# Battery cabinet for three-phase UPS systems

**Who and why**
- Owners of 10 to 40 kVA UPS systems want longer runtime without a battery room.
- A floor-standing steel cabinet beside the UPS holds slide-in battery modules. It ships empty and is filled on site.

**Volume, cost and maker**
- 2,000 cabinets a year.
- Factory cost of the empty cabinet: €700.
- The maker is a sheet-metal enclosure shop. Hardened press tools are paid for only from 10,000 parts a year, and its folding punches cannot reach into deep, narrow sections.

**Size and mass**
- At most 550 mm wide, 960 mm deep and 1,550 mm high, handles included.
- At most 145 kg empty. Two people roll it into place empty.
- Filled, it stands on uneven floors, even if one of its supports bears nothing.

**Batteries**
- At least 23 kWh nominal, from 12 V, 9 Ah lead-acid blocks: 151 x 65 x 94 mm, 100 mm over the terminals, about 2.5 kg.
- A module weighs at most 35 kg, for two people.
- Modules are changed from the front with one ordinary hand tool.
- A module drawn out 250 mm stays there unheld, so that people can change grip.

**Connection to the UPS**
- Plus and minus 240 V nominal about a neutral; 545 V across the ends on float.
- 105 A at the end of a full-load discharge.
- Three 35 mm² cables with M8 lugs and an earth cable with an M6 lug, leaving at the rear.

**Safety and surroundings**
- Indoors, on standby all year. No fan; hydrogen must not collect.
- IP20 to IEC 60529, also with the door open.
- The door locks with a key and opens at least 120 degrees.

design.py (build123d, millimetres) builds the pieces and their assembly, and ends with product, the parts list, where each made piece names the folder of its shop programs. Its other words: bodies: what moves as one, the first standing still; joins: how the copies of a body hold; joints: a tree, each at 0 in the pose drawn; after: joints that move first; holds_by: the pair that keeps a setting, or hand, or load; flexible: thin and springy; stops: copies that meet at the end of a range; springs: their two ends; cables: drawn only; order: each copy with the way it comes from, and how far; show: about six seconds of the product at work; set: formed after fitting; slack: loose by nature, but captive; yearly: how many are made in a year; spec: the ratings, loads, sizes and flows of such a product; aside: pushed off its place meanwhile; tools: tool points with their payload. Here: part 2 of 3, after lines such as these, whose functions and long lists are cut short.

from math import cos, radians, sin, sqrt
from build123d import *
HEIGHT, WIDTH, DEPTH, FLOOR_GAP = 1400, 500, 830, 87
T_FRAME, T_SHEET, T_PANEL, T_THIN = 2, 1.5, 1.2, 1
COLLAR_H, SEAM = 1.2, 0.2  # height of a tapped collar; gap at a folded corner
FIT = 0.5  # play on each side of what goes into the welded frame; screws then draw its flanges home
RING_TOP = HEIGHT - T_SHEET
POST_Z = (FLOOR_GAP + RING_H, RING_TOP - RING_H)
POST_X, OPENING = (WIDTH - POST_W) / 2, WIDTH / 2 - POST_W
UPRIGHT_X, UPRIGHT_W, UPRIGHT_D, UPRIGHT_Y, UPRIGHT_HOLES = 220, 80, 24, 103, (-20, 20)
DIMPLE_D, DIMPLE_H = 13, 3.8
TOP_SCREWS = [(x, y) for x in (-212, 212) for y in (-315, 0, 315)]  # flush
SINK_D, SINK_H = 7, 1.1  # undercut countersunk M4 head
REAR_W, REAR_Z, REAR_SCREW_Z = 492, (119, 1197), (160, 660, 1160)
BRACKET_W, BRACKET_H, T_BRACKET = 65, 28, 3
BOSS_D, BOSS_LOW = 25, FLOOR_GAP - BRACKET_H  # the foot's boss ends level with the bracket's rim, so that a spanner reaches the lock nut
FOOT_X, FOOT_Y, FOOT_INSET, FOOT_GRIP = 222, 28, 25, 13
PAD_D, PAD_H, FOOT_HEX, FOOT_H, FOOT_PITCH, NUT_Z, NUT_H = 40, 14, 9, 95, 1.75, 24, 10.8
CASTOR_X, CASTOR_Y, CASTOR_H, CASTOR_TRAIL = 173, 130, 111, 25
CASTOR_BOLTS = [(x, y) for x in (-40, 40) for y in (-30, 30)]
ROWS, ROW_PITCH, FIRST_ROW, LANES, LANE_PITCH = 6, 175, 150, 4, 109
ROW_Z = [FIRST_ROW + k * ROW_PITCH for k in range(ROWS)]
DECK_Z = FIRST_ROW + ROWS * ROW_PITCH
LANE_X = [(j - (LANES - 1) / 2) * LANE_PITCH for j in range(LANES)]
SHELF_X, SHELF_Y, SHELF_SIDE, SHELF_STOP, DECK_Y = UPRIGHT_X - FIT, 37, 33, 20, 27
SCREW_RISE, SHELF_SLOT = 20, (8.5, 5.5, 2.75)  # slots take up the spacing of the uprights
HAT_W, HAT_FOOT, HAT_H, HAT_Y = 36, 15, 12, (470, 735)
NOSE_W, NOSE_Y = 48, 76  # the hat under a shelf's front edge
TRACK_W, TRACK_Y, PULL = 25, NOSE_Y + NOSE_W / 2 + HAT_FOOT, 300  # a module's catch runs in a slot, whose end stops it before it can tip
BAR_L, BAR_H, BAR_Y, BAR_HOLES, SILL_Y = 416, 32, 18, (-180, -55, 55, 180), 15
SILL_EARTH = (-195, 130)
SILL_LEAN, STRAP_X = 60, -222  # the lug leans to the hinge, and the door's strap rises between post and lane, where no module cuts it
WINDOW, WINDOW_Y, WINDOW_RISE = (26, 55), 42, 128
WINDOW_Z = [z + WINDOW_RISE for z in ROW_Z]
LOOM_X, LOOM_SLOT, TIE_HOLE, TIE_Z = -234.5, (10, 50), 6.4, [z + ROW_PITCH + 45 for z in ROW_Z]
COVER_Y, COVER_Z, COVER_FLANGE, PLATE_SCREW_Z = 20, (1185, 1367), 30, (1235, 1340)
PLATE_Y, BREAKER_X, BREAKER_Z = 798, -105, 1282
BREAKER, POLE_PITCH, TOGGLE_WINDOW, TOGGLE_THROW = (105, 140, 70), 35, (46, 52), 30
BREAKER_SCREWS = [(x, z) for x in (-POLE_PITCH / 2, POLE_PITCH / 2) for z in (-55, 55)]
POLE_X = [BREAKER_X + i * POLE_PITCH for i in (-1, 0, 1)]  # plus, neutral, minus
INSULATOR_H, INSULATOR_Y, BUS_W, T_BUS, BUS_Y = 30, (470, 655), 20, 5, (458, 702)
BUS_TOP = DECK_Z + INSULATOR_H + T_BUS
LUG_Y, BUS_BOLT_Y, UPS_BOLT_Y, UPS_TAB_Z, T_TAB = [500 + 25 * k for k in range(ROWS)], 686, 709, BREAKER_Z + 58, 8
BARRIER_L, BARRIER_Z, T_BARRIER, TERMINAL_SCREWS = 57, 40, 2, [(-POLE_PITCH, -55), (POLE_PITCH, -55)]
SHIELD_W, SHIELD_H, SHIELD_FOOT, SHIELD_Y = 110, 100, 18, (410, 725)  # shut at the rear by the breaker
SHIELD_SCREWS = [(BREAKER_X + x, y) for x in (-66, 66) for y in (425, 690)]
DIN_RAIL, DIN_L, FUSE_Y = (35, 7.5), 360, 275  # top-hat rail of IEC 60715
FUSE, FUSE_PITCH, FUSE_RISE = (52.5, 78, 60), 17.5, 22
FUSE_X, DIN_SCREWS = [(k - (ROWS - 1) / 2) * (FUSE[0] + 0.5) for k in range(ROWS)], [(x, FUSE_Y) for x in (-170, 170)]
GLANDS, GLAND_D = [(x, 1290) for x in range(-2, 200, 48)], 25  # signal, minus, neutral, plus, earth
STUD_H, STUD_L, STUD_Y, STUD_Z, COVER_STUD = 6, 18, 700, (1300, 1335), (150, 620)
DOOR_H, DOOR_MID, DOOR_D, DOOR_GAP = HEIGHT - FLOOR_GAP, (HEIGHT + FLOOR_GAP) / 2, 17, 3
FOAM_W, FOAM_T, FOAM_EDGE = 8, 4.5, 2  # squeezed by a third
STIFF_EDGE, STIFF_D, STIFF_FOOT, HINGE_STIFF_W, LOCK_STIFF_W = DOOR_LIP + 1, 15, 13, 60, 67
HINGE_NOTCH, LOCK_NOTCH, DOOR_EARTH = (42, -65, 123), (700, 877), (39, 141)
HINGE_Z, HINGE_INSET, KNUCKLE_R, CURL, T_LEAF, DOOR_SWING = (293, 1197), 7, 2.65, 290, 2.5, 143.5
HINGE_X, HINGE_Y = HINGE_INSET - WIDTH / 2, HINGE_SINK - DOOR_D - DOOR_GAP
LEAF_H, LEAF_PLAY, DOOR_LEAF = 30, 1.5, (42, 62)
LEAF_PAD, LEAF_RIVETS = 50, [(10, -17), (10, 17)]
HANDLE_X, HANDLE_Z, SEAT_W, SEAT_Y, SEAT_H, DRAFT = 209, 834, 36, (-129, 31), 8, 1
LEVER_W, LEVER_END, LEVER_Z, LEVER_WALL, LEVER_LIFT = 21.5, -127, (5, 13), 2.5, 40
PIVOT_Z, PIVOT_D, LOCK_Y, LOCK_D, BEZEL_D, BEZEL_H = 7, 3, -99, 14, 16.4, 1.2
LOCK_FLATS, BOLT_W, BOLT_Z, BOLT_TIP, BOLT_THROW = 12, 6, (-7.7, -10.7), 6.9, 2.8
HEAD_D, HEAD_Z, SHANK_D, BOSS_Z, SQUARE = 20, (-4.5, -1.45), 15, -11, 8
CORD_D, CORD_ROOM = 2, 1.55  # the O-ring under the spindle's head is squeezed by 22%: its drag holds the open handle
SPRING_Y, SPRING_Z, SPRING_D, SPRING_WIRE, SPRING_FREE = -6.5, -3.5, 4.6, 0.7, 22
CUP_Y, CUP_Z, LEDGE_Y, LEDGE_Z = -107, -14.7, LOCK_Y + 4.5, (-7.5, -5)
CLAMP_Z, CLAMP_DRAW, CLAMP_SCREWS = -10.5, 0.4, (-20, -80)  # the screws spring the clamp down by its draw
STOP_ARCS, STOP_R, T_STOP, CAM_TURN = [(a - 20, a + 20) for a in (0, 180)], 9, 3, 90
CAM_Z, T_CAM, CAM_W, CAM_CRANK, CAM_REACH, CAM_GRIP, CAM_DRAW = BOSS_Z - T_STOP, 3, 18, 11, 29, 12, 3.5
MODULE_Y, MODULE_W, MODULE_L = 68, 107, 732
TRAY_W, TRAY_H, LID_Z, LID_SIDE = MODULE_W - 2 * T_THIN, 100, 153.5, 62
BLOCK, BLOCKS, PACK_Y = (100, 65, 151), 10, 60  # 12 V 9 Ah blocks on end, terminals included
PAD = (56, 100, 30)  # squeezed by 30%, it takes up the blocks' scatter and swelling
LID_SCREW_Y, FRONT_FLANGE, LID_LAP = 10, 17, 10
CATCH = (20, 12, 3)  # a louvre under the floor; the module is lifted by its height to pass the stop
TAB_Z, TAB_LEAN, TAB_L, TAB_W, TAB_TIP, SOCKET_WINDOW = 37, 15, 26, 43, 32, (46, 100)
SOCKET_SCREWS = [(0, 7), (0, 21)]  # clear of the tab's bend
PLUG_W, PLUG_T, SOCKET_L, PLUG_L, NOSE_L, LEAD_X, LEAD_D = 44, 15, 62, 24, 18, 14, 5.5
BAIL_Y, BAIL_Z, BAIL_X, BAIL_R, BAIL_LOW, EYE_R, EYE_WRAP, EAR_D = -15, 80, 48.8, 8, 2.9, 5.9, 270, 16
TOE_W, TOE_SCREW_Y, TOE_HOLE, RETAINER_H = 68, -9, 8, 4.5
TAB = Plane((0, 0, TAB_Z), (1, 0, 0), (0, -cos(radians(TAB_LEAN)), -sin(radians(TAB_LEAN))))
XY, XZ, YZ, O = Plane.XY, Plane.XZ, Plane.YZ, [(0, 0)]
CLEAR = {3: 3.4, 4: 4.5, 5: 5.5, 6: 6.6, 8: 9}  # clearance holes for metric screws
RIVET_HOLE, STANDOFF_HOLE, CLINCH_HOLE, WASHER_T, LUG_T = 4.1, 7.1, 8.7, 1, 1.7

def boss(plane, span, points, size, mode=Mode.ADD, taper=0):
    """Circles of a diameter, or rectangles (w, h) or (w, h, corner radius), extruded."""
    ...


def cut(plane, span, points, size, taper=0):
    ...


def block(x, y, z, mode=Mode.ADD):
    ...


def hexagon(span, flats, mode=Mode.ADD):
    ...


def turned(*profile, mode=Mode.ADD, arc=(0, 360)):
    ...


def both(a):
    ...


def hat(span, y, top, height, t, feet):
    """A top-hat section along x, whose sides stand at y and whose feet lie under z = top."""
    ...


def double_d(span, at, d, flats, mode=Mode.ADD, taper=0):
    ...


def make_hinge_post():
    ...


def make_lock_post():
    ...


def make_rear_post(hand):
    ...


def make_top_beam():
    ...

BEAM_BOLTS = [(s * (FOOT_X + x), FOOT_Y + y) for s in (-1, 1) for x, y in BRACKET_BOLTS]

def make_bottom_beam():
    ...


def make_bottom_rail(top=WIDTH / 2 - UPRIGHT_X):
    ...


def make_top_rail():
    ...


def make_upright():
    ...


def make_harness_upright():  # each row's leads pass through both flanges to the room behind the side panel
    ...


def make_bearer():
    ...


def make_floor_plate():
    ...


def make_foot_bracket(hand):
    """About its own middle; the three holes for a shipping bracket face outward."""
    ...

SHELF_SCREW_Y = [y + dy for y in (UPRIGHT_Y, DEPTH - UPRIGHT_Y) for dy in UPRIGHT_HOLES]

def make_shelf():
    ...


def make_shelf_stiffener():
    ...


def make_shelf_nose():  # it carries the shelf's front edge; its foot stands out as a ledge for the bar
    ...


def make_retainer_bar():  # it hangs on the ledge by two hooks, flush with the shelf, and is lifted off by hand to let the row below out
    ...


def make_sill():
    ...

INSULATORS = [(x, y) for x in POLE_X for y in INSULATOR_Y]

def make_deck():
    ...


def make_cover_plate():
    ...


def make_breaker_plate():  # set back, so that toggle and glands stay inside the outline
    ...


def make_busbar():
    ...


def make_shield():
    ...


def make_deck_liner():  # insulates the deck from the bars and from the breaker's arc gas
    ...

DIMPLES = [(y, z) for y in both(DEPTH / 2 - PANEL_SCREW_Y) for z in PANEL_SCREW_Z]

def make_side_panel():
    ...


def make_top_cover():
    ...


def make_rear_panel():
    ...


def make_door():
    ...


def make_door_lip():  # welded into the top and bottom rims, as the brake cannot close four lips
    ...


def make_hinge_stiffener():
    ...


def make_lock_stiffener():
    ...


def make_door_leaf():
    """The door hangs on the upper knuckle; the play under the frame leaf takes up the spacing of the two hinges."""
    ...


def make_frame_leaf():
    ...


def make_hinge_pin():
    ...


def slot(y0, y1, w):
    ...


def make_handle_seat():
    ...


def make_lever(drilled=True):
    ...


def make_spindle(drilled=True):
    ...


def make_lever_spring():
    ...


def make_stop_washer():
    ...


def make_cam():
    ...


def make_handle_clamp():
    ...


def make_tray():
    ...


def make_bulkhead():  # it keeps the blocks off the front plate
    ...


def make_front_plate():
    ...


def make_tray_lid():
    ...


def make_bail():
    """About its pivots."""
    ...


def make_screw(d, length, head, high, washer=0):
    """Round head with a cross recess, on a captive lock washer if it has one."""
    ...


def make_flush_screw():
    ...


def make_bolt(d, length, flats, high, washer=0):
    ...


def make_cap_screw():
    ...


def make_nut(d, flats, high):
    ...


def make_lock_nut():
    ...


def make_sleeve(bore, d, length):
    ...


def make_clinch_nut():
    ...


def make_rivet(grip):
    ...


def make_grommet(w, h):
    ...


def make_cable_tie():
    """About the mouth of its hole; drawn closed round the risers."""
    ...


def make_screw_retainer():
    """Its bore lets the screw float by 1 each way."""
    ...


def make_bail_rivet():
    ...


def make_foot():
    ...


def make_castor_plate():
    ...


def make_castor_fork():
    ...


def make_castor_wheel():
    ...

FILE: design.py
def make_lock_barrel():
    (low, top), end = LEVER_Z, BOLT_Z[1] - 1
    with BuildPart() as p:
        double_d((top, end), (0, 0), LOCK_D, LOCK_FLATS)
        boss(XY, (top + 0.3, top - BEZEL_H), O, BEZEL_D)
        for a in both(90):  # sprung barbs that catch behind the lever
            turned((6.5, low), (LOCK_D / 2 + 0.5, low), (LOCK_D / 2, low - 2), (6.5, low - 2), arc=(a + 70, a + 110))
        turned((0, 14), (6, 14), (6, 12), (4, 12), (4, BOLT_Z[0]), (0, BOLT_Z[0]), mode=Mode.SUBTRACT)
        block(both(LOCK_D), (BOLT_TIP - BOLT_THROW, LOCK_D), (LEDGE_Z[1] + 1, end), Mode.SUBTRACT)
        block(both(BOLT_W / 2 + 0.1), (-5, LOCK_D), (BOLT_Z[0] + 0.1, BOLT_Z[1] - 0.1), Mode.SUBTRACT)
    return p.part


def make_lock_plug():
    with BuildPart() as p:
        turned((0, 13.3), (5.9, 13.3), (5.9, 12), (3.9, 12), (3.9, BOLT_Z[0]), (0, BOLT_Z[0]))
        cut(XY, (14, 12.2), [(0.5, 0.8)], (1.8, 9.5))  # keyway
        cut(XY, (14, 0), [(0.5, 0)], (1.8, 6))
    return p.part

def make_lock_bolt():
    """Sprung and bevelled, so that the lever clicks home; the key draws it back."""
    top, low = BOLT_Z
    with BuildPart() as p:
        with BuildSketch(YZ):
            Polygon((-2, top), (-2, low), (BOLT_TIP - BOLT_THROW, low), (BOLT_TIP, low + BOLT_THROW), (BOLT_TIP, top), align=None)
        extrude(amount=BOLT_W / 2, both=True)
    return p.part


def make_spindle_ring():
    with BuildPart() as p:
        Torus((SHANK_D + CORD_D) / 2, CORD_D / 2)
    return p.part


def make_foam(length):
    with BuildPart() as p:
        block((0, length), (0, FOAM_W), (0, -FOAM_T))
    return p.part


def make_pack_pad():
    with BuildPart() as p:
        boss(XZ, (0, -PAD[2]), O, PAD[:2])
    return p.part


def make_earth_stud(shoulder, length):
    with BuildPart() as p:
        boss(XY, (0, shoulder), O, 12)
        boss(XY, (0, length), O, 6)
    return p.part


def make_lug(hole, width, t, reach, tube, bore, barrel):
    """A copper tube, pressed flat and pierced at one end; the wire leaves along x."""
    neck, middle = reach - barrel, [(0, tube / 2)]
    with BuildPart() as p:
        boss(XY, (0, t), O, width)
        boss(XY, (0, t), [(width / 4, 0)], (width / 2 + 0.2, width))
        cut(XY, (0, t), O, hole)
        for x, w, h, r in ((width / 2, width, t, 0.2 * t), (neck, tube, tube, tube / 2 - 0.02)):
            with BuildSketch(YZ.offset(x)):
                with Locations((0, h / 2)):
                    RectangleRounded(w, h, r)
        loft()
        boss(YZ, (neck, reach), middle, tube)
        cut(YZ, (neck, reach), middle, bore)
        cut(XY, (tube / 2, 2 * tube), [(neck + 1.3, 0)], 1.6)  # to see that the wire is home
    return p.part


def make_angled_lug():
    with BuildPart() as p:
        boss(XY, (0, LUG_T), *slot(-4.75, 13, 9.5))
        cut(XY, (0, LUG_T), O, 5.3)
        boss(XY, (0, 14), [(0, 10)], 5.5)
    return p.part


STRAP_LUG, EARTH_LUG, UPS_LUG = (6.4, 10, LUG_T, 18, 5.5, 3.8, 8), (6.4, 12, 2, 24, 7.5, 5.5, 11), (8.4, 16, 2.4, 31, 10.6, 8.2, 15)


def make_insulator():
    with BuildPart() as p:
        hexagon((0, INSULATOR_H), 20)
        boss(XY, (0, -6), O, 6)
        cut(XY, (INSULATOR_H, INSULATOR_H - 11), O, 6)
    return p.part


def make_breaker():
    """About the middle of its face, which looks to +y; six flat terminals stand out of its back."""
    w, h, d = BREAKER
    poles = [x - BREAKER_X for x in POLE_X]
    face = PLATE_Y - T_SHEET
    with BuildPart() as p:
        block(both(w / 2), (0, -d), both(h / 2))
        boss(XZ, (0, 6), O, (TOGGLE_WINDOW[0] - 1, TOGGLE_WINDOW[1] - 1))
        cut(XZ, (6, -16), O, (14.4, 34))
        cut(XZ, (0, -8), BREAKER_SCREWS, 4)
        for top, bolt in ((BUS_TOP - T_BUS, BUS_BOLT_Y), (UPS_TAB_Z, UPS_BOLT_Y)):
            span = (top - BREAKER_Z, top - BREAKER_Z - T_TAB)
            for x in poles:
                block((x - BUS_W / 2, x + BUS_W / 2), (-d, bolt - face - 12), span)
            cut(XY, span, [(x, bolt - face) for x in poles], 8)
        for span in ((-h / 2, -BARRIER_Z + 10), (BARRIER_Z, h / 2 - 0.5)):  # barriers between the poles
            boss(XY, span, [(x, -d - BARRIER_L / 2 + 2) for x in both(POLE_PITCH / 2)], (T_BARRIER, BARRIER_L - 1))
        cut(XY, (h / 2, h / 2 - 8), TERMINAL_SCREWS, 4)
    return p.part


def make_terminal_cover():
    """Over the breaker's upper terminals and arc vents, down to the shield's roof; its slots hold the UPS cables in line."""
    (w, h, d), t = BREAKER, T_BARRIER
    front, span = -d - BARRIER_L, (DECK_Z + T_SHEET + SHIELD_H + FIT - BREAKER_Z, h / 2)
    with BuildPart() as p:
        block(both(w / 2), (front, -d), span)
        block(both(w / 2 - t), (front + t, -d), span, Mode.SUBTRACT)
        cut(XY, span, [(x - BREAKER_X, front) for x in POLE_X], (11.8, 3 * t))
        block(both(w / 2), (front, -t), (h / 2, h / 2 + t))
        cut(XY, (h / 2, h / 2 + t), TERMINAL_SCREWS, CLEAR[4])
    return p.part


def make_fuse_rail():
    (w, h), t = DIN_RAIL, T_THIN
    with BuildPart() as p:
        hat(both(DIN_L / 2), both(w / 2 - 4), h, h, t, both(w / 2))
        cut(XY, (0, t), [(x, 0) for x, _ in DIN_SCREWS], CLEAR[4])
    return p.part


def make_fuse_holder():
    (w, d, h), (rail, top) = FUSE, DIN_RAIL
    with BuildPart() as p:
        boss(XY, (3, 42), O, (w, d))
        boss(XY, (42, h), [(i * FUSE_PITCH, 0) for i in (-1, 0, 1)], (FUSE_PITCH - 1, 45))  # the carriers, which swing open
        cut(XY, (top - T_THIN, top), O, (w, rail + SEAM))
        cut(XY, (0, top), O, (w, rail - 1.2))
        for s in (-1, 1):
            cut(XZ, (s * d / 2, s * (d / 2 - 10)), [(i * FUSE_PITCH, FUSE_RISE) for i in (-1, 0, 1)], 6)
    return p.part


def make_breaker_toggle():
    with BuildPart() as p:
        boss(YZ, both(7), O, 12)
        block(both(7), (0, 32), both(3.5))
    return p.part


def make_gland():
    with BuildPart() as p:
        hexagon((0, 19), 30)
        turned((0, -9), (GLAND_D / 2, -9), (GLAND_D / 2, 0), (14.4, 0), (14.4, 24), (10, 30), (0, 30))
        cut(XY, (-9, 30), O, 17)
    return p.part


def make_pack():
    w, d, h = BLOCK
    with BuildPart() as p:
        boss(XY, (0, h), [(0, (i + 0.5) * d) for i in range(BLOCKS)], (w, d - 0.4))
        block(both(w / 2 - 2), (1, BLOCKS * d - 1), (2, h - 2))
        boss(XZ, (1, -8), [(x, 110) for x in both(LEAD_X)], (6.35, 0.8))  # the string's end tabs
    return p.part


NOSE_AT, NOSE = [(0, -T_THIN - PLUG_T / 2)], (PLUG_W - 6, PLUG_T - 4, 2)


def make_socket():
    with BuildPart() as p:
        block(both(PLUG_W / 2), (2, SOCKET_L), (-T_THIN, -T_THIN - PLUG_T))
        block(both(PLUG_W / 2), (TAB_L + 1, SOCKET_L), (-T_THIN, 1))
        cut(XZ, (SOCKET_L - NOSE_L, SOCKET_L), NOSE_AT, NOSE)
        cut(XY, (-T_THIN, -9), SOCKET_SCREWS, 3)
    return p.part


def make_plug():
    with BuildPart() as p:
        block(both(PLUG_W / 2), (SOCKET_L, SOCKET_L + PLUG_L), (1, -T_THIN - PLUG_T))
        boss(XZ, (SOCKET_L - NOSE_L, SOCKET_L), NOSE_AT, (NOSE[0], NOSE[1] + 0.04, NOSE[2]))  # gripped by the contacts
        cut(XY, (1, 0), [(x, SOCKET_L + PLUG_L / 2) for x in both(8)], (1, PLUG_L))
        cut(XY, (1, -8), [(0, SOCKET_L + PLUG_L - 5)], 3.5)
        cut(XY, (1, -2), [(x, SOCKET_L + 1) for x in (-6, 0, 6)], (4.5, 2))  # windows of the housing's catches
    return p.part


# Places
def facing(x, y, z, way):
    """A place whose z axis points along a way."""
    return Plane((x, y, z), z_dir=way).location


UP, DOWN, FRONT, BACK, LEFT, RIGHT = (0, 0, 1), (0, 0, -1), (0, -1, 0), (0, 1, 0), (-1, 0, 0), (1, 0, 0)
TURN, QUARTER = Rot(0, 0, 180), Rot(0, 0, 90)
ENDS = [Pos(0, 0, 0), Pos(0, DEPTH, 0) * TURN]
SIDES = [Pos(0, DEPTH / 2, 0) * turn for turn in (TURN, Rot(0, 0, 0))]
CORNERS = [(s, y) for y in (0, DEPTH) for s in (-1, 1)]
inward = lambda end, y: abs(end - y)
FEET = [Pos(s * FOOT_X, inward(end, FOOT_Y), 0) for s, end in CORNERS]
CASTORS = [Pos(s * CASTOR_X, inward(end, CASTOR_Y), CASTOR_H) for s, end in CORNERS]

MODULES = [Pos(x, MODULE_Y, z) for z in ROW_Z for x in LANE_X]
DOOR = Pos(0, -DOOR_D - DOOR_GAP, 0) * XZ.location
HANDLE = DOOR * Pos(HANDLE_X, HANDLE_Z)
DOOR_LUG = DOOR * Pos(DOOR_EARTH[0] - WIDTH / 2, DOOR_EARTH[1], -STIFF_D) * Rot(0, 180, 0) * QUARTER
SILL_LUG = Pos(SILL_EARTH[0], SILL_Y, SILL_EARTH[1]) * XZ.location * Rot(0, 0, 90 + SILL_LEAN)
STUDS = [Plane((UPRIGHT_X, STUD_Y, z), wire, LEFT).location for z, wire in zip(STUD_Z, (BACK, FRONT))] + [Plane((*COVER_STUD, RING_TOP), FRONT, DOWN).location]
MAIN_LUG, *COVER_LUGS = [stud * Pos(0, 0, STUD_H) for stud in STUDS]  # the earth cable, and the two ends of the top cover's strap
UPRIGHT_AT = [s * Pos(UPRIGHT_X, y, 0) for s in SIDES for y in both(DEPTH / 2 - UPRIGHT_Y)]
LOOM_Y = (UPRIGHT_Y - UPRIGHT_W / 2, UPRIGHT_Y + UPRIGHT_W / 2)
UPS_LUGS = [Pos(x, UPS_BOLT_Y, UPS_TAB_Z) * TURN * QUARTER for x in POLE_X]
LUGS = [Pos(x, y, BUS_TOP) * TURN for x in POLE_X for y in LUG_Y]
BREAKER_AT = Pos(BREAKER_X, PLATE_Y - T_SHEET, BREAKER_Z)
TOGGLE_AT = BREAKER_AT * Pos(0, -10, 0)

if __name__ == "__main__":
    def copies(piece, places):
        return [place * piece for place in places]

    m3x6, m4x8, m5_low = make_screw(3, 6, 5.6, 2.4), make_screw(4, 8, 8, 3.1), make_screw(5, 8, 9, 1.2)
    m6x12, flush, clinch_nut, m5_locked = make_bolt(6, 12, 10, 4), make_flush_screw(), make_clinch_nut(), make_screw(5, 10, 9.5, 3.7, WASHER_T)
    bracket = lambda hand: Pos(hand * (FOOT_X + FOOT_INSET - BRACKET_W / 2), FOOT_Y - FOOT_INSET + BRACKET_W / 2, FLOOR_GAP)
    panel_screws = lambda x: [side * facing(x, y, z, RIGHT) for side in SIDES for y, z in DIMPLES]
    plate_screws = lambda y, t: [facing(s * (OPENING - FIT - t), y + COVER_FLANGE / 2, z, (-s, 0, 0)) for s in (-1, 1) for z in PLATE_SCREW_Z]
    in_modules = lambda *places: [m * place for m in MODULES for place in places]
    assembly = Compound(children=[
        *copies(make_bottom_beam(), [e * Pos(0, 0, FLOOR_GAP) for e in ENDS]),  # Bottom beam
        *copies(clinch_nut, [e * Pos(x, y, FLOOR_GAP + T_FRAME) for e in ENDS for x, y in BEAM_BOLTS]),  # Clinch nut
        *copies(make_bottom_rail(), [s * Pos(WIDTH / 2, 0, FLOOR_GAP) for s in SIDES]),  # Bottom rail
        *copies(make_bearer(), [e * Pos(0, CASTOR_Y, CASTOR_H) for e in ENDS]),  # Bearer
        Pos(0, DEPTH / 2, POST_Z[0]) * make_floor_plate(),  # Floor plate-1
        Pos(-POST_X, 0, 0) * make_hinge_post(),  # Hinge post-1
        Pos(POST_X, 0, 0) * make_lock_post(),  # Lock post-1
        Pos(-POST_X, DEPTH, 0) * TURN * make_rear_post(-1),  # Left rear post-1
        Pos(POST_X, DEPTH, 0) * TURN * make_rear_post(1),  # Right rear post-1
        *copies(make_upright(), UPRIGHT_AT[:1] + UPRIGHT_AT[2:]),  # Upright
        UPRIGHT_AT[1] * make_harness_upright(),  # Harness upright-1
        *copies(make_top_beam(), [e * Pos(0, 0, RING_TOP) * Rot(0, 180, 0) for e in ENDS]),  # Top beam
        *copies(make_top_rail(), [s * Pos(WIDTH / 2, 0, POST_Z[1]) for s in SIDES]),  # Top rail
        *copies(make_sleeve(5, STANDOFF_HOLE, 25), panel_screws(UPRIGHT_X)),  # Standoff
        *copies(make_foot_bracket(-1), [e * bracket(-1) for e in ENDS]),  # Left foot bracket
        *copies(make_foot_bracket(1), [e * bracket(1) for e in ENDS]),  # Right foot bracket
        *copies(make_sleeve(12, BOSS_D, BRACKET_H - T_BRACKET), [f * Pos(0, 0, BOSS_LOW) for f in FEET]),  # Foot boss
        *copies(m6x12, [e * facing(x, y, FLOOR_GAP - T_BRACKET, DOWN) for e in ENDS for x, y in BEAM_BOLTS]),  # Bracket bolt
        *copies(make_foot(), FEET),  # Foot
        *copies(make_nut(12, 18, NUT_H), [f * Pos(0, 0, NUT_Z) for f in FEET]),  # Lock nut
        *copies(make_castor_plate(), CASTORS),  # Castor plate
        *copies(make_castor_fork(), CASTORS),  # Castor fork
        *copies(make_castor_wheel(), CASTORS),  # Castor wheel
        *copies(make_cap_screw(), [c * facing(x, y, -3, DOWN) for c in CASTORS for x, y in CASTOR_BOLTS]),  # Castor bolt
        *copies(make_shelf(), [Pos(0, 0, z) for z in ROW_Z]),  # Shelf
        *copies(make_shelf_nose(), [Pos(0, 0, z - T_SHEET) for z in ROW_Z]),  # Shelf nose
        *copies(make_shelf_stiffener(), [Pos(0, y, z - T_SHEET) for z in ROW_Z for y in HAT_Y]
                + [Pos(0, y, DECK_Z - T_SHEET) for y in (NOSE_Y, HAT_Y[0])]),  # Shelf stiffener
        Pos(0, 0, DECK_Z) * make_deck(),  # Deck-1
        *copies(m5_low, [facing(s * (SHELF_X - T_SHEET), y, z + SCREW_RISE, (-s, 0, 0))
                for z in ROW_Z + [DECK_Z] for s in (-1, 1) for y in SHELF_SCREW_Y]),  # Shelf screw
        Pos(0, 0, FIRST_ROW) * make_sill(),  # Sill-1
        *copies(make_retainer_bar(), [Pos(0, 0, z) for z in ROW_Z[1:]]),  # Retainer bar
        Pos(0, COVER_Y, 0) * make_cover_plate(),  # Cover plate-1
        Pos(0, PLATE_Y, 0) * make_breaker_plate(),  # Breaker plate-1
        *copies(m5_low, plate_screws(COVER_Y, T_PANEL) + plate_screws(PLATE_Y, T_SHEET)),  # Plate screw
        *copies(make_grommet(*WINDOW), [Pos(-OPENING, WINDOW_Y, z) for z in WINDOW_Z]),  # Grommet
        *copies(make_grommet(*LOOM_SLOT), [Pos(LOOM_X, y, z) * QUARTER for y in (LOOM_Y[0] + T_FRAME, LOOM_Y[1]) for z in WINDOW_Z]),  # Loom grommet
        *copies(make_cable_tie(), [Pos(LOOM_X, LOOM_Y[1], z) for z in TIE_Z]),  # Cable tie
        Pos(0, FUSE_Y, DECK_Z) * make_fuse_rail(),  # Fuse rail-1
        *copies(m4x8, [Pos(x, y, DECK_Z + T_THIN) for x, y in DIN_SCREWS]),  # Rail screw
        *copies(make_fuse_holder(), [Pos(x, FUSE_Y, DECK_Z) for x in FUSE_X]),  # Fuse holder
        BREAKER_AT * make_breaker(),  # Breaker-1
        TOGGLE_AT * Rot(TOGGLE_THROW / 2, 0, 0) * make_breaker_toggle(),  # Breaker toggle-1
        *copies(m4x8, [BREAKER_AT * facing(x, T_SHEET, z, BACK) for x, z in BREAKER_SCREWS]),  # Breaker screw
        *copies(make_gland(), [facing(x, PLATE_Y, z, BACK) for x, z in GLANDS]),  # Gland
        *copies(make_nut(GLAND_D, 32, 6), [facing(x, PLATE_Y - T_SHEET, z, FRONT) for x, z in GLANDS]),  # Gland nut
        *copies(make_insulator(), [Pos(x, y, DECK_Z) for x, y in INSULATORS]),  # Insulator
        *copies(make_busbar(), [Pos(x, 0, BUS_TOP) for x in POLE_X]),  # Busbar
        *copies(m6x12, [Pos(x, y, BUS_TOP) for x, y in INSULATORS]),  # Insulator bolt
        *copies(make_lug(*UPS_LUG), UPS_LUGS),  # UPS lug
        *copies(make_bolt(8, 16, 13, 5.3, 2), [Pos(x, BUS_BOLT_Y, BUS_TOP) for x in POLE_X] + [u * Pos(0, 0, UPS_LUG[2]) for u in UPS_LUGS]),  # Terminal bolt
        *copies(make_angled_lug(), LUGS),  # String lug
        *copies(m5_locked, [place * Pos(0, 0, LUG_T) for place in LUGS]),  # Lug screw
        Pos(BREAKER_X, 0, DECK_Z) * make_deck_liner(),  # Deck liner-1
        Pos(BREAKER_X, 0, DECK_Z + T_SHEET) * make_shield(),  # Shield-1
        *copies(m4x8, [Pos(x, y, DECK_Z + 2 * T_SHEET) for x, y in SHIELD_SCREWS]),  # Shield screw
        BREAKER_AT * make_terminal_cover(),  # Terminal cover-1
        *copies(m4x8, [BREAKER_AT * Pos(x, y, BREAKER[1] / 2 + T_BARRIER) for x, y in TERMINAL_SCREWS]),  # Cover screw
        SILL_LUG * facing(0, 0, -T_SHEET, DOWN) * clinch_nut,  # Earth clinch nut-1
        SILL_LUG * Pos(0, 0, LUG_T) * make_screw(6, 10, 10, 3.9, WASHER_T),  # Earth screw-1
        *copies(make_earth_stud(STUD_H, STUD_L), STUDS),  # Frame stud
        *copies(make_lug(*STRAP_LUG), [SILL_LUG, DOOR_LUG, *COVER_LUGS]),  # Strap lug
        MAIN_LUG * make_lug(*EARTH_LUG),  # Earth lug-1
        *copies(make_lock_nut(), [place * Pos(0, 0, lug[2]) * QUARTER for place, lug in
                zip((DOOR_LUG, MAIN_LUG, *COVER_LUGS), (STRAP_LUG, EARTH_LUG, STRAP_LUG, STRAP_LUG))]),  # Earth nut
        *copies(make_side_panel(), [s * Pos(WIDTH / 2, 0, 0) * YZ.location for s in SIDES]),  # Side panel
        *copies(make_screw(5, 10, 10.5, 2.7, WASHER_T), panel_screws(WIDTH / 2 - DIMPLE_H)),  # Panel screw
        Pos(0, DEPTH / 2, HEIGHT) * make_top_cover(),  # Top cover-1
        *copies(flush, [Pos(x, DEPTH / 2 + y, HEIGHT) for x, y in TOP_SCREWS]),  # Top screw
        Pos(0, DEPTH + T_PANEL, 0) * TURN * XZ.location * make_rear_panel(),  # Rear panel-1
        *copies(make_screw(4, 8, 8, 3.1, WASHER_T), [facing(x, DEPTH + T_PANEL, z, BACK) for x in both(POST_X) for z in REAR_SCREW_Z]),  # Rear screw
        DOOR * Pos(0, DOOR_MID) * make_door(),  # Door-1
        *copies(make_door_lip(), [DOOR * Pos(0, DOOR_MID) * Rot(0, 0, a) for a in (0, 180)]),  # Door lip
        DOOR * Pos(-WIDTH / 2, 0) * make_hinge_stiffener(),  # Hinge stiffener-1
        DOOR * Pos(WIDTH / 2, 0) * make_lock_stiffener(),  # Lock stiffener-1
        DOOR * Pos(FOAM_W - WIDTH / 2, HEIGHT - FOAM_EDGE - FOAM_W, -DOOR_D) * make_foam(WIDTH - FOAM_W - FOAM_EDGE),  # Top foam-1
        DOOR * Pos(WIDTH / 2 - FOAM_EDGE, FLOOR_GAP + 12, -DOOR_D) * QUARTER * make_foam(DOOR_H - 12 - FOAM_W - FOAM_EDGE),  # Side foam-1
        DOOR_LUG * Pos(0, 0, T_SHEET - STIFF_D) * make_earth_stud(STIFF_D - T_THIN - T_SHEET, 24),  # Earth stud-1
        *copies(make_door_leaf(), [Pos(HINGE_X, HINGE_Y, z) for z in HINGE_Z]),  # Door leaf
        *copies(make_frame_leaf(), [Pos(HINGE_X, HINGE_Y, z) for z in HINGE_Z]),  # Frame leaf
        *copies(make_hinge_pin(), [Pos(HINGE_X, HINGE_Y, z + DOOR_LEAF[1] / 2 - 1) for z in HINGE_Z]),  # Hinge pin
        *copies(make_rivet(2 * T_FRAME), [facing(T_FRAME - OPENING, y, z + dz, RIGHT) for z in HINGE_Z for y, dz in LEAF_RIVETS]),  # Leaf rivet
        HANDLE * make_handle_seat(),  # Handle seat-1
        HANDLE * make_handle_clamp(),  # Handle clamp-1
        *copies(make_screw(4.2, 13, 8, 3.4), [HANDLE * facing(0, y, CLAMP_Z - T_PANEL, DOWN) for y in CLAMP_SCREWS]),  # Clamp screw
        HANDLE * make_spindle(),  # Spindle-1
        HANDLE * Pos(0, 0, HEAD_Z[0] - CORD_ROOM / 2) * make_spindle_ring(),  # Spindle ring-1
        HANDLE * make_lever(),  # Lever-1
        HANDLE * facing(-10, 0, PIVOT_Z, RIGHT) * make_sleeve(PIVOT_D - 1.2, PIVOT_D, 20),  # Cross pin-1
        HANDLE * Pos(0, SPRING_Y, SPRING_Z) * make_lever_spring(),  # Lever spring-1
        HANDLE * Pos(0, LOCK_Y) * make_lock_barrel(),  # Lock barrel-1
        HANDLE * Pos(0, LOCK_Y) * make_lock_plug(),  # Lock plug-1
        HANDLE * Pos(0, LOCK_Y) * make_lock_bolt(),  # Lock bolt-1
        HANDLE * Pos(0, 0, BOSS_Z) * make_stop_washer(),  # Stop washer-1
        HANDLE * Pos(0, 0, CAM_Z) * make_cam(),  # Cam-1
        HANDLE * facing(0, 0, CAM_Z - T_CAM, DOWN) * make_sleeve(5.3, 15, 1.2),  # Cam washer-1
        HANDLE * facing(0, 0, CAM_Z - T_CAM - 1.2, DOWN) * make_screw(5, 12, 9.5, 3.7),  # Cam screw-1
        *copies(make_tray(), MODULES),  # Tray
        *copies(make_front_plate(), MODULES),  # Front plate
        *copies(make_bulkhead(), MODULES),  # Bulkhead
        *copies(make_pack_pad(), in_modules(Pos(0, MODULE_L - T_THIN, 3 * T_THIN + PAD[1] / 2))),  # Pack pad
        *copies(make_pack(), in_modules(Pos(0, PACK_Y, T_THIN))),  # Battery pack
        *copies(make_tray_lid(), in_modules(Pos(0, 0, LID_Z))),  # Tray lid
        *copies(m4x8, in_modules(Pos(0, LID_SCREW_Y, LID_Z + T_THIN))),  # Lid screw
        *copies(make_socket(), in_modules(TAB.location)),  # Socket
        *copies(m3x6, in_modules(*[TAB.location * Pos(*at) for at in SOCKET_SCREWS])),  # Socket screw
        *copies(make_plug(), in_modules(TAB.location)),  # Plug
        *copies(make_bail(), in_modules(Pos(0, BAIL_Y, BAIL_Z))),  # Bail
        *copies(make_bail_rivet(), in_modules(*[facing(s * TRAY_W / 2, BAIL_Y, BAIL_Z, (-s, 0, 0)) for s in (-1, 1)])),  # Bail rivet
        *copies(make_screw_retainer(), in_modules(Pos(0, TOE_SCREW_Y, 0))),  # Screw retainer
        *copies(make_bolt(5, 9, 8, 2.8, 0.8), in_modules(Pos(0, TOE_SCREW_Y, RETAINER_H))),  # Module screw
    ])


# The product
def n(name, *numbers):
    return [f"{name}-{i}" for i in numbers]


def every(name, count, per=1, of=None):
    """All copies of a piece, or those that belong to one holder."""
    return n(name, *(range(1, count + 1) if of is None else range((of - 1) * per + 1, of * per + 1)))


def at(place, *point):
    return [round(v, 2) for v in (place * Pos(*point)).position]


def way(place, *vector):
    return [round(v, 4) for v in (place * Pos(*vector)).position - place.position]


def made(material, finish, *names):
    return {name: {"folder": name.lower().replace(" ", "_"), "material": material, "finish": finish} for name in names}


def bought(name, material, finish, grams, *threads):
    return {"bought": name, "material": material, "finish": finish, "grams": grams, "threads": list(threads)}

def thread(male, d, pitch, start, end):
    line = [[0, 0, v] if isinstance(v, (int, float)) else list(v) for v in (start, end)]
    return {"male": male, "d": d, "pitch": pitch, "from": line[0], "to": line[1]}


def standard(name, *pieces):
    return {piece: {"bought": name} for piece in pieces}


def put(names, side=None, travel=30):
    names = [names] if isinstance(names, str) else names
    return {"put": names, "from": side, "travel": travel} if side else {"put": names}


def lead(d, finish, *points, body="frame"):
    return {"d": d, "finish": finish, "through": [[body, list(point), list(heading)] for point, heading in points]}


def fuse_terminal(row, pole, side):
    return FUSE_X[row] + (pole - 1) * FUSE_PITCH, FUSE_Y + side * (FUSE[1] / 2 - 10), DECK_Z + FUSE_RISE


def riser(row, pole):
    """From a row up to its fuse, in two files that leave a lane between them for the leads of the rows above."""
    k, end = 3 * row + pole, fuse_terminal(row, pole, -1)
    x, y, over = LOOM_X + (8, -8)[k % 2], LOOM_Y[1] + 55 - 6 * (k // 2), DECK_Z + 75 + 7 * (k % 2)
    return [*[((x, y, z), UP) for z in sorted({TIE_Z[row], TIE_Z[-1]})], *[((across, y, over), RIGHT) for across in (-200, end[0] - 30)],
            ((end[0], end[1] - 15, end[2]), BACK), (end, BACK)]


def fuse_link(row, pole):
    """From a fuse, under the shield's front wall, to its busbar."""
    k = pole * ROWS + row
    x, lug, over = BREAKER_X + (k - 8.5) * 5.6, at(LUGS[k], 0, 10, 14), BUS_TOP + 30 + LEAD_D * row
    return [(fuse_terminal(row, pole, 1), BACK), ((x, SHIELD_Y[0], DECK_Z + 5), BACK), ((x, SHIELD_Y[0] + 25, BUS_TOP), UP),
            ((lug[0], lug[1] - 25, over), BACK), (lug, DOWN)]


def harness(row):
    """A string's eight leads run left through post and upright. Behind the side panel they are spliced in series, and three rise to its fuses."""
    z, cables = ROW_Z[row], []
    splices = {tap: (LOOM_X, LOOM_Y[1] + 80 + 20 * tap, z + 80) for tap in range(1, LANES)}
    for lane in range(LANES):
        place = MODULES[row * LANES + lane] * TAB.location
        y, rise = (49, 49, 42, 35)[lane], (131, 145, 145, 145)[lane]
        for black in (0, 1):
            x, level, tap = (2 * black - 1) * LEAD_X, z + rise + black * LEAD_D, lane + black
            plug, file = at(place, x, SOCKET_L + PLUG_L, -T_THIN - PLUG_T / 2), WINDOW_Z[row] + (2 * lane + black - 3.5) * LEAD_D
            route = [(plug, way(place, 0, 1, 0)), *[((across, y, level), LEFT) for across in [plug[0] - 22] + [-190] * bool(lane)],
                     ((-OPENING, WINDOW_Y + 3, file), (-1, 1, 0)), *[((LOOM_X, through, file), BACK) for through in LOOM_Y]]
            end = [(splices[tap], DOWN)] if tap in splices else riser(row, tap // 2)
            cables.append(lead(LEAD_D, POLE_COLOURS[2 * black], *route, *end))
    return [*cables, lead(LEAD_D, POLE_COLOURS[1], (splices[2], UP), *riser(row, 1)),
            *[lead(LEAD_D, colour, *fuse_link(row, pole)) for pole, colour in enumerate(POLE_COLOURS)]]


def barrel(place, lug):
    return at(place, lug[3], 0, lug[4] / 2)


def through_gland(i):
    x, z = GLANDS[i]
    return [((x, y, z), BACK) for y in (PLATE_Y - 20, DEPTH)]


def ups_cable(pole, colour):
    """Three nested loops over the shield, from the breaker's upper terminals to the glands."""
    (x, y, z), to = barrel(UPS_LUGS[pole], UPS_LUG), GLANDS[3 - pole][0]
    return lead(11.5, colour, ((x, y, z), FRONT), ((x, y - 15, z), FRONT), (((x + to) / 2, y - (to - x) / 2 - 20, z), RIGHT), ((to, y - 20, z - 15), BACK), *through_gland(3 - pole))


def pack_leads(i):
    module, body = MODULES[i - 1], f"module {i}" if i in TOP_ROW else "frame"
    tab = module * TAB.location
    return [lead(LEAD_D, colour, (at(module, x, PACK_Y - 8, 111), FRONT), (at(module, x, 30, 35), (0, -1, -1)),
                 (at(tab, x, 2, -T_THIN - PLUG_T / 2), way(tab, 0, 1, 0)), body=body)
            for x, colour in ((-LEAD_X, "red rubber"), (LEAD_X, "black rubber"))]


def module_copies(i):
    return [f"{name}-{i}" for name in MODULE_PARTS + ("Bail", "Plug") * (i != SPARE)] + \
        every("Socket screw", 0, 2, i) + every("Bail rivet", 0, 2, i)


def joint(name, kind, on, point, axis, end, after, **more):
    return {"name": name, "type": kind, "on": on, "moves": name, "at": point, "axis": axis, "range": [0, end], "after": after, **more}


def module_joints(i):
    place, after = MODULES[i - 1], OPEN | {f"module screw {i}": UNDONE} | ({"plug": UNPLUG} if i == SPARE else {})
    return [joint(f"module screw {i}", "screw", "frame", at(place, 0, TOE_SCREW_Y, 0), UP, UNDONE, OPEN, pitch=0.8, comes_out=True),
            # The module only rests in its lane, and the slide ends at the stop. Lifted over that, it comes right out, by the way that it is put in
            joint(f"module {i}", "slide", "frame", at(place, 0, MODULE_L / 2, 0), FRONT, PULL, after, lifts_off=True)]


def foot_joints(i):
    """A foot screws up until it meets the beam; its nut is run up against the boss to lock it."""
    turn = lambda mm: round(360 * mm / FOOT_PITCH)
    screw = lambda name, on, low, high: joint(name, "screw", on, at(FEET[i - 1], 0, 0, 0), UP, 0, {}, pitch=FOOT_PITCH) | {"range": [turn(low), turn(high)]}
    # Downward the range ends with a safe grip of thread left; no stop keeps the foot from coming right out
    return [screw(f"foot {i}", "frame", BOSS_LOW + FOOT_GRIP - FOOT_H, POST_Z[0] - T_FRAME - FOOT_H),
            screw(f"lock nut {i}", f"foot {i}", PAD_H + FOOT_HEX - NUT_Z, BOSS_LOW - NUT_Z - NUT_H)]


def module_steps(i):
    return [{"group": f"module {i}", "steps": [
        put(f"Tray-{i}"), put(f"Bulkhead-{i}", UP, 110), put(f"Front plate-{i}", UP, 160), put(f"Screw retainer-{i}", UP, 15),
        put(f"Bail-{i}", FRONT), put(f"Bail rivet-{2 * i - 1}", RIGHT, 12), put(f"Bail rivet-{2 * i}", LEFT, 12),
        put(f"Socket-{i}", TAB_UP, 70), put(every("Socket screw", 0, 2, i), TAB_OUT),
        {"put": [f"Pack pad-{i}"], "path": [[0, -2 * LID_LAP, 0], [0, 0, 160]]}, put(f"Battery pack-{i}", UP, 160),
        {"put": [f"Tray lid-{i}"], "path": [[0, -LID_LAP, 0], [0, 0, 70]]}, put(f"Lid screw-{i}", UP)]},
        {"put": [f"@module {i}"], "path": [[0, 1 - PULL, 0], [0, 0, CATCH[2] + SEAM], [0, PULL - DEPTH, 0]]}]


def shelf_screws(k):
    screws = every("Shelf screw", 0, 8, k)
    return [put(screws[:4], RIGHT), put(screws[4:], LEFT)]


def shelf_steps(k):
    sill = [{"group": "sill", "steps": [put("Sill-1"), put("Earth clinch nut-1", BACK)]}, put("@sill", UP, 40)] * (k == 1)
    return [{"group": f"shelf {k}", "steps": [put(f"Shelf-{k}"), put([f"Shelf nose-{k}", *every("Shelf stiffener", 0, 2, k)], DOWN), *sill]},
            put(f"@shelf {k}", FRONT, DEPTH), *shelf_screws(k)]


def upright_steps(i):
    inside = RIGHT if i < 3 else LEFT
    studs = [put(n("Frame stud", 1, 2), LEFT)] * (i == 4)
    return [{"group": f"upright {i}", "steps": [put(UPRIGHTS[i - 1]), put(every("Standoff", 0, 3, i), inside), *studs]}, put(f"@upright {i}", UP)]


COUNT = SPARE = ROWS * LANES
ALL = range(1, COUNT + 1)
# A string is changed as a whole: the retainer bar above its row is lifted off, all four plugs are pulled, and each module is unscrewed and drawn out by its bail.
TOP_ROW = ALL[-LANES:]
MODULE_PARTS = ("Tray", "Front plate", "Bulkhead", "Pack pad", "Battery pack", "Tray lid", "Lid screw", "Socket", "Screw retainer")
POLE_COLOURS = ("red rubber", "blue rubber", "black rubber")
TAB_UP, TAB_OUT = way(TAB.location, 0, 1, 0), way(TAB.location, 0, 0, 1)
POSTS = ["Hinge post-1", "Lock post-1", "Left rear post-1", "Right rear post-1"]
UPRIGHTS = ["Upright-1", "Harness upright-1", "Upright-2", "Upright-3"]
BRACKETS = ["Left foot bracket-1", "Right foot bracket-1", "Right foot bracket-2", "Left foot bracket-2"]
CASTOR, LOCK = "swivel castor, top plate 100 x 85, 75 x 46 nylon, 300 kg", "snap-in cylinder lock 14 x 25, double-D 12, with sprung slam bolt, 2 keys"
MCCB = "moulded-case DC circuit breaker, 3 poles, 750 V 125 A, rear terminals, phase barriers, auxiliary contact, shunt trip"
CAPTIVE = "captive panel screw M5 x 8, hexagon head, spring-ejected, in a press-in retainer, float 1"
KEY_TURNED = {"key": 90, "bolt": BOLT_THROW}
UNLOCKED = {**KEY_TURNED, "lever": LEVER_LIFT}
BOLT_BACK = {"aside": {"Lock bolt-1": [0, 0, -BOLT_THROW]}}
OPEN = {**UNLOCKED, "latch": CAM_TURN, "door": DOOR_SWING}
UNDONE, UNPLUG = 11 * 360, 2 * NOSE_L  # the turn that frees a module's screw; the pull that frees its plug
WHITE, ZINC = "#f2f2f2 paint", "zinc steel"

product = {
    "name": "Modular UPS battery cabinet",
    "yearly": 2000,
    "pieces": {
        **made("steel DC01", WHITE, "Bottom beam", "Top beam", "Bottom rail", "Top rail", "Hinge post", "Lock post",
               "Left rear post", "Right rear post", "Upright", "Harness upright", "Floor plate", "Side panel", "Top cover", "Rear panel", "Door", "Door lip"),
        **made("mild steel S235", WHITE, "Bearer", "Door leaf"),
        **made("mild steel S235", "#38383a paint", "Left foot bracket", "Right foot bracket"),
        **made("galvanised steel DX51D", ZINC, "Shelf", "Shelf nose", "Shelf stiffener", "Deck", "Sill", "Retainer bar", "Cover plate",
               "Breaker plate", "Hinge stiffener", "Lock stiffener", "Handle clamp", "Tray", "Front plate", "Bulkhead", "Tray lid"),
        **made("mild steel S235", ZINC, "Frame leaf", "Hinge pin", "Stop washer", "Cam", "Bail"),
        **made("PA6-GF30", "#17822a plastic", "Handle seat"),
        **made("zinc", "#17822a paint", "Lever"),
        **made("zinc", "zinc", "Spindle"),
        **made("spring steel", "steel", "Lever spring"),
        **made("copper", "tin", "Busbar"),
        **made("PC V0", "clear", "Shield", "Deck liner"),
        **standard("ISO7045 M3x6", "Socket screw"),
        **standard("ISO7045 M4x8", "Breaker screw", "Shield screw", "Cover screw", "Rail screw", "Lid screw"),
        **standard("ORING 15x2", "Spindle ring"),
        **standard("ISO4017 M6x12", "Bracket bolt", "Insulator bolt"),
        **standard("ISO7040 M6", "Earth nut"),
        **standard("TAPPING 4.2x13", "Clamp screw"),
        **standard("STANDOFF M5x25", "Standoff"),
        **standard("CLINCH M6", "Clinch nut", "Earth clinch nut"),
        "Lock nut": {"bought": "ISO4032 M12", "finish": "blackened steel"},
        "Top screw": bought("countersunk screw M4 x 8, undercut head 7", "mild steel", ZINC, 0.8, thread(True, 4, 0.7, -SINK_H, -8)),
        # Toothed heads and washers, in threads kept bare of powder, earth each panel, shelf and plate to the frame; door and top cover have straps.
        **dict.fromkeys(("Shelf screw", "Plate screw"),
                        bought("low head screw M5 x 8, head 9 x 1.2, toothed underneath", "bolt steel 23MnB4", ZINC, 1.7, thread(True, 5, 0.8, 0, -8))),
        "Panel screw": bought("truss head screw M5 x 10 with captive toothed washer", "mild steel", ZINC, 3.6, thread(True, 5, 0.8, 0, WASHER_T - 10)),
        "Module screw": bought(CAPTIVE, "bolt steel 23MnB4", ZINC, 3, thread(True, 5, 0.8, -3, -8.2)),
        "Screw retainer": bought(CAPTIVE, "mild steel", ZINC, 1.7),
        "Rear screw": bought("pan head screw M4 x 8 with captive toothed washer", "mild steel", ZINC, 2, thread(True, 4, 0.7, 0, WASHER_T - 8)),
        "Lug screw": bought("pan head screw M5 x 10 with captive spring washer", "mild steel", ZINC, 3.6, thread(True, 5, 0.8, 0, WASHER_T - 10)),
        "Earth screw": bought("cheese head screw M6 x 10 with captive spring washer", "mild steel", ZINC, 5, thread(True, 6, 1, 0, WASHER_T - 10)),
        "Terminal bolt": bought("hexagon bolt M8 x 16, 8.8, with captive conical washer", "bolt steel 23MnB4", ZINC, 14, thread(True, 8, 1.25, 0, -14)),
        "Castor bolt": bought("socket head screw M8 x 12, 8.8, with locking patch", "bolt steel 23MnB4", ZINC, 12, thread(True, 8, 1.25, 0, -12)),
        "Cam screw": bought("pan head screw M5 x 12 with locking patch", "mild steel", ZINC, 3.5, thread(True, 5, 0.8, 0, -12)),
        "Cross pin": bought("slotted spring pin ISO 8752 3 x 20, heavy duty, 6.32 kN", "spring steel", "oiled spring steel", 0.7) | {"flexible": True},
        "Leaf rivet": bought("steel blind rivet 4 x 8, dome, zinc steel, grip 2.5 to 4.5", "mild steel", ZINC, 1.3) | {"set": True},
        "Loom grommet": bought("rubber edge grommet for a 10 x 50 opening, 2 mm panel", "rubber", "black", 1),
        "Cable tie": bought("push-mount cable tie 4.8 x 200 for a 6.4 hole, nylon, 220 N", "PA6", "black plastic", 1.5) | {"flexible": True},
        "Grommet": bought("rubber edge grommet for a 26 x 55 opening, 2 mm panel", "rubber", "black", 1.3),
        "Cam washer": bought("large washer M5, ISO 7093", "mild steel", ZINC, 1.4),
        "Bail rivet": bought("shoulder rivet 4, shoulder 6 x 5.8, head 10", "mild steel", ZINC, 2.2) | {"set": True},
        "Foot boss": bought("round weld boss M12, 25 x 25", "mild steel S235", "#38383a paint", 76, thread(False, 12, FOOT_PITCH, 0, BRACKET_H - T_BRACKET)),
        "Earth stud": bought("shouldered weld stud M6 x 24", "mild steel S235", "copper plated steel", 13, thread(True, 6, 1, 13, 24)),
        "Frame stud": bought("shouldered weld stud M6 x 18", "mild steel S235", "copper plated steel", 8, thread(True, 6, 1, STUD_H, STUD_L)),
        "Foot": bought("levelling foot M12 x 72, steel base 40, 500 kg", "mild steel", "blackened steel", 220, thread(True, 12, FOOT_PITCH, PAD_H + FOOT_HEX, FOOT_H)),
        "Castor plate": bought(CASTOR, "mild steel", "blackened steel", 300),
        "Castor fork": bought(CASTOR, "mild steel", "blackened steel", 280),
        "Castor wheel": bought(CASTOR, "PA6", "black plastic", 180),
        "Lock barrel": bought(LOCK, "zinc die-cast", "chrome", 16),
        "Lock plug": bought(LOCK, "zinc die-cast", "chrome", 7),
        "Lock bolt": bought(LOCK, "zinc die-cast", "chrome", 1),
        "Pack pad": bought("self-adhesive soft EPDM foam pad 56 x 100 x 30, 10 kPa", "foam", "black", 18),
        "Top foam": bought("self-adhesive soft EPDM foam tape 8 x 4.5, 6 kPa, 490 long", "foam", "black", 2),
        "Side foam": bought("self-adhesive soft EPDM foam tape 8 x 4.5, 6 kPa, 1291 long", "foam", "black", 6),
        "Breaker": bought(MCCB, "PA6-GF30 V0, copper terminals", "dark grey plastic", 1900,
                          *[thread(False, 4, 0.7, (x, 0, z), (x, -8, z)) for x, z in BREAKER_SCREWS],
                          *[thread(False, 4, 0.7, (x, y, BREAKER[1] / 2), (x, y, BREAKER[1] / 2 - 8)) for x, y in TERMINAL_SCREWS],
                          *[thread(False, 8, 1.25, *[(x - BREAKER_X, y - PLATE_Y + T_SHEET, z - BREAKER_Z - dz) for dz in (0, T_TAB)])
                            for x in POLE_X for y, z in ((BUS_BOLT_Y, BUS_TOP - T_BUS), (UPS_BOLT_Y, UPS_TAB_Z))]),
        "Breaker toggle": bought(MCCB, "PA6-GF30 V0", "black plastic", 8),
        "Terminal cover": bought("terminal cover for the breaker's rear terminals, 3 poles, IP20", "PC V0", "dark grey plastic", 45),
        # 30 A is 5 A a mm2 in the 6 mm2 leads, which are fused at both ends; five strings or more give the full 125 A
        "Fuse holder": bought("touch-safe fuse disconnector, 3 poles, 10 x 38, 1000 V DC, with three 30 A fuses", "PA6-GF30 V0", "light grey plastic", 190),
        "Fuse rail": bought("top-hat rail 35 x 7.5, IEC 60715, 360 long", "mild steel", ZINC, 125),
        "Gland": bought("cable gland M25 x 1.5, cable 9 to 17 mm, nylon, IP68", "pa6", "black plastic", 19, thread(True, GLAND_D, 1.5, 0, -9)),
        "Gland nut": bought("gland locknut M25 x 1.5, nylon", "pa6", "black plastic", 3, thread(False, GLAND_D, 1.5, 0, 6)),
        "Insulator": bought("standoff insulator 20 x 30, M6, 1000 V", "bakelite", "#9a2a1e plastic", 24,
                            thread(True, 6, 1, 0, -6), thread(False, 6, 1, INSULATOR_H, INSULATOR_H - 11)),
        "String lug": bought("bare ring terminal 6 mm2, M5, bent 90 degrees", "copper, tinned", "tin", 2.5),
        "Strap lug": bought("bare ring terminal 6 mm2, M6", "copper, tinned", "tin", 2.1),
        "Earth lug": bought("bare ring terminal 16 mm2, M6", "copper, tinned", "tin", 5),
        "UPS lug": bought("bare ring terminal 35 mm2, M8", "copper, tinned", "tin", 11.1),
        "Battery pack": bought("lead-acid battery 120 V 9 Ah: ten linked and insulated 12 V blocks with a 30 A fuse", "ABS V0", "dark grey plastic", 25500),
        "Socket": bought("two-pole touch-safe battery connector 600 V 75 A, socket", "PC V0", "#2c2c2e plastic", 55,
                         *[thread(False, 3, 0.5, (x, y, -T_THIN), (x, y, -9)) for x, y in SOCKET_SCREWS]),
        "Plug": bought("two-pole touch-safe battery connector 600 V 75 A, plug", "PC V0", "#2c2c2e plastic", 40),
    },
    "bodies": {
        "frame": [],
        "door": n("Door", 1) + ["Hinge stiffener-1", "Lock stiffener-1", "Top foam-1", "Side foam-1", "Earth stud-1", "Earth nut-1", "Strap lug-2",
                 "Handle seat-1", "Spindle ring-1", "Handle clamp-1"] + every("Door lip", 2) + every("Door leaf", 2) + every("Hinge pin", 2) + every("Clamp screw", 2),
        "spindle": ["Spindle-1", "Cross pin-1", "Lever spring-1", "Stop washer-1", "Cam-1", "Cam washer-1", "Cam screw-1"],
        "lever": ["Lever-1", "Lock barrel-1"],
        "lock plug": ["Lock plug-1"],
        "bolt": ["Lock bolt-1"],
        "toggle": ["Breaker toggle-1"],
        **{f"module {i}": module_copies(i) for i in TOP_ROW},
        **{f"module screw {i}": n("Module screw", i) for i in TOP_ROW},
        "bail": n("Bail", SPARE),
        "plug": n("Plug", SPARE),
        **{f"{name.lower()} {i}": n(name, i) for i in range(1, 5) for name in ("Foot", "Lock nut")},
        **{f"{part} {i}": [f"Castor {part}-{i}"] for i in range(1, 5) for part in ("fork", "wheel")},
    },
    "joins": [
        # MIG stitch welds in the frame; spot welds on shelves, trays, door lips and door leaves
        *[[f"{ring} beam-{i}", f"{ring} rail-{j}", "weld"] for ring in ("Bottom", "Top") for i in (1, 2) for j in (1, 2)],
        *[[f"Bearer-{i}", f"Bottom rail-{j}", "weld"] for i in (1, 2) for j in (1, 2)],
        *[[post, f"{ring} beam-{i // 2 + 1}", "weld"] for ring in ("Bottom", "Top") for i, post in enumerate(POSTS)],
        *[[name, f"{ring} rail-{i // 2 + 1}", "weld"] for ring in ("Bottom", "Top") for i, name in enumerate(UPRIGHTS)],
        *[["Floor plate-1", name, "weld"] for name in every("Bottom beam", 2) + every("Bottom rail", 2)],
        *[[f"Frame stud-{i}", name, "weld"] for i, name in enumerate((UPRIGHTS[3], UPRIGHTS[3], "Top cover-1"), 1)],
        *[[f"Clinch nut-{i + 1}", f"Bottom beam-{i // 4 + 1}", "press"] for i in range(8)],
        ["Earth clinch nut-1", "Sill-1", "press"], ["Sill-1", "Shelf nose-1", "weld"],
        *[[f"Standoff-{i + 1}", UPRIGHTS[i // 3], "press"] for i in range(12)],
        *[[f"Foot boss-{i + 1}", name, "weld"] for i, name in enumerate(BRACKETS)],
        *[[name, f"Shelf-{k}", "weld"] for k in range(1, ROWS + 1) for name in [f"Shelf nose-{k}", *every("Shelf stiffener", 0, 2, k)]],
        *[[name, "Deck-1", "weld"] for name in every("Shelf stiffener", 0, 2, ROWS + 1)],
        *[[f"Retainer bar-{k}", f"Shelf nose-{k + 1}", "rests"] for k in range(1, ROWS)],
        *[[name, "Harness upright-1", "snap"] for name in every("Cable tie", ROWS)],
        *[[name, "Fuse rail-1", "snap"] for name in every("Fuse holder", ROWS)],
        *[[name, "Door-1", "weld"] for name in every("Door lip", 2) + every("Door leaf", 2) + ["Earth stud-1"]],
        *[[name, "Door-1", "glue"] for name in ("Hinge stiffener-1", "Lock stiffener-1", "Side foam-1")], ["Top foam-1", "Door lip-1", "glue"],
        *[[f"Hinge pin-{i}", f"Door leaf-{i}", "rests"] for i in (1, 2)],
        ["Cross pin-1", "Spindle-1", "press"], ["Lock barrel-1", "Lever-1", "snap"],
        *[[f"{name}-{i}", f"Tray-{i}", how] for i in ALL for name, how in
          (("Front plate", "weld"), ("Bulkhead", "weld"), ("Screw retainer", "press"), ("Pack pad", "glue"), ("Battery pack", "rests"))],
        *[[pin, f"Tray-{i}", "stake"] for i in ALL for pin in every("Bail rivet", 0, 2, i)],
        *[[f"Bail-{i}", f"Bail rivet-{2 * i}", "linked"] for i in ALL if i != SPARE],
        *[[f"Plug-{i}", f"Socket-{i}", "press"] for i in ALL if i != SPARE],
    ],
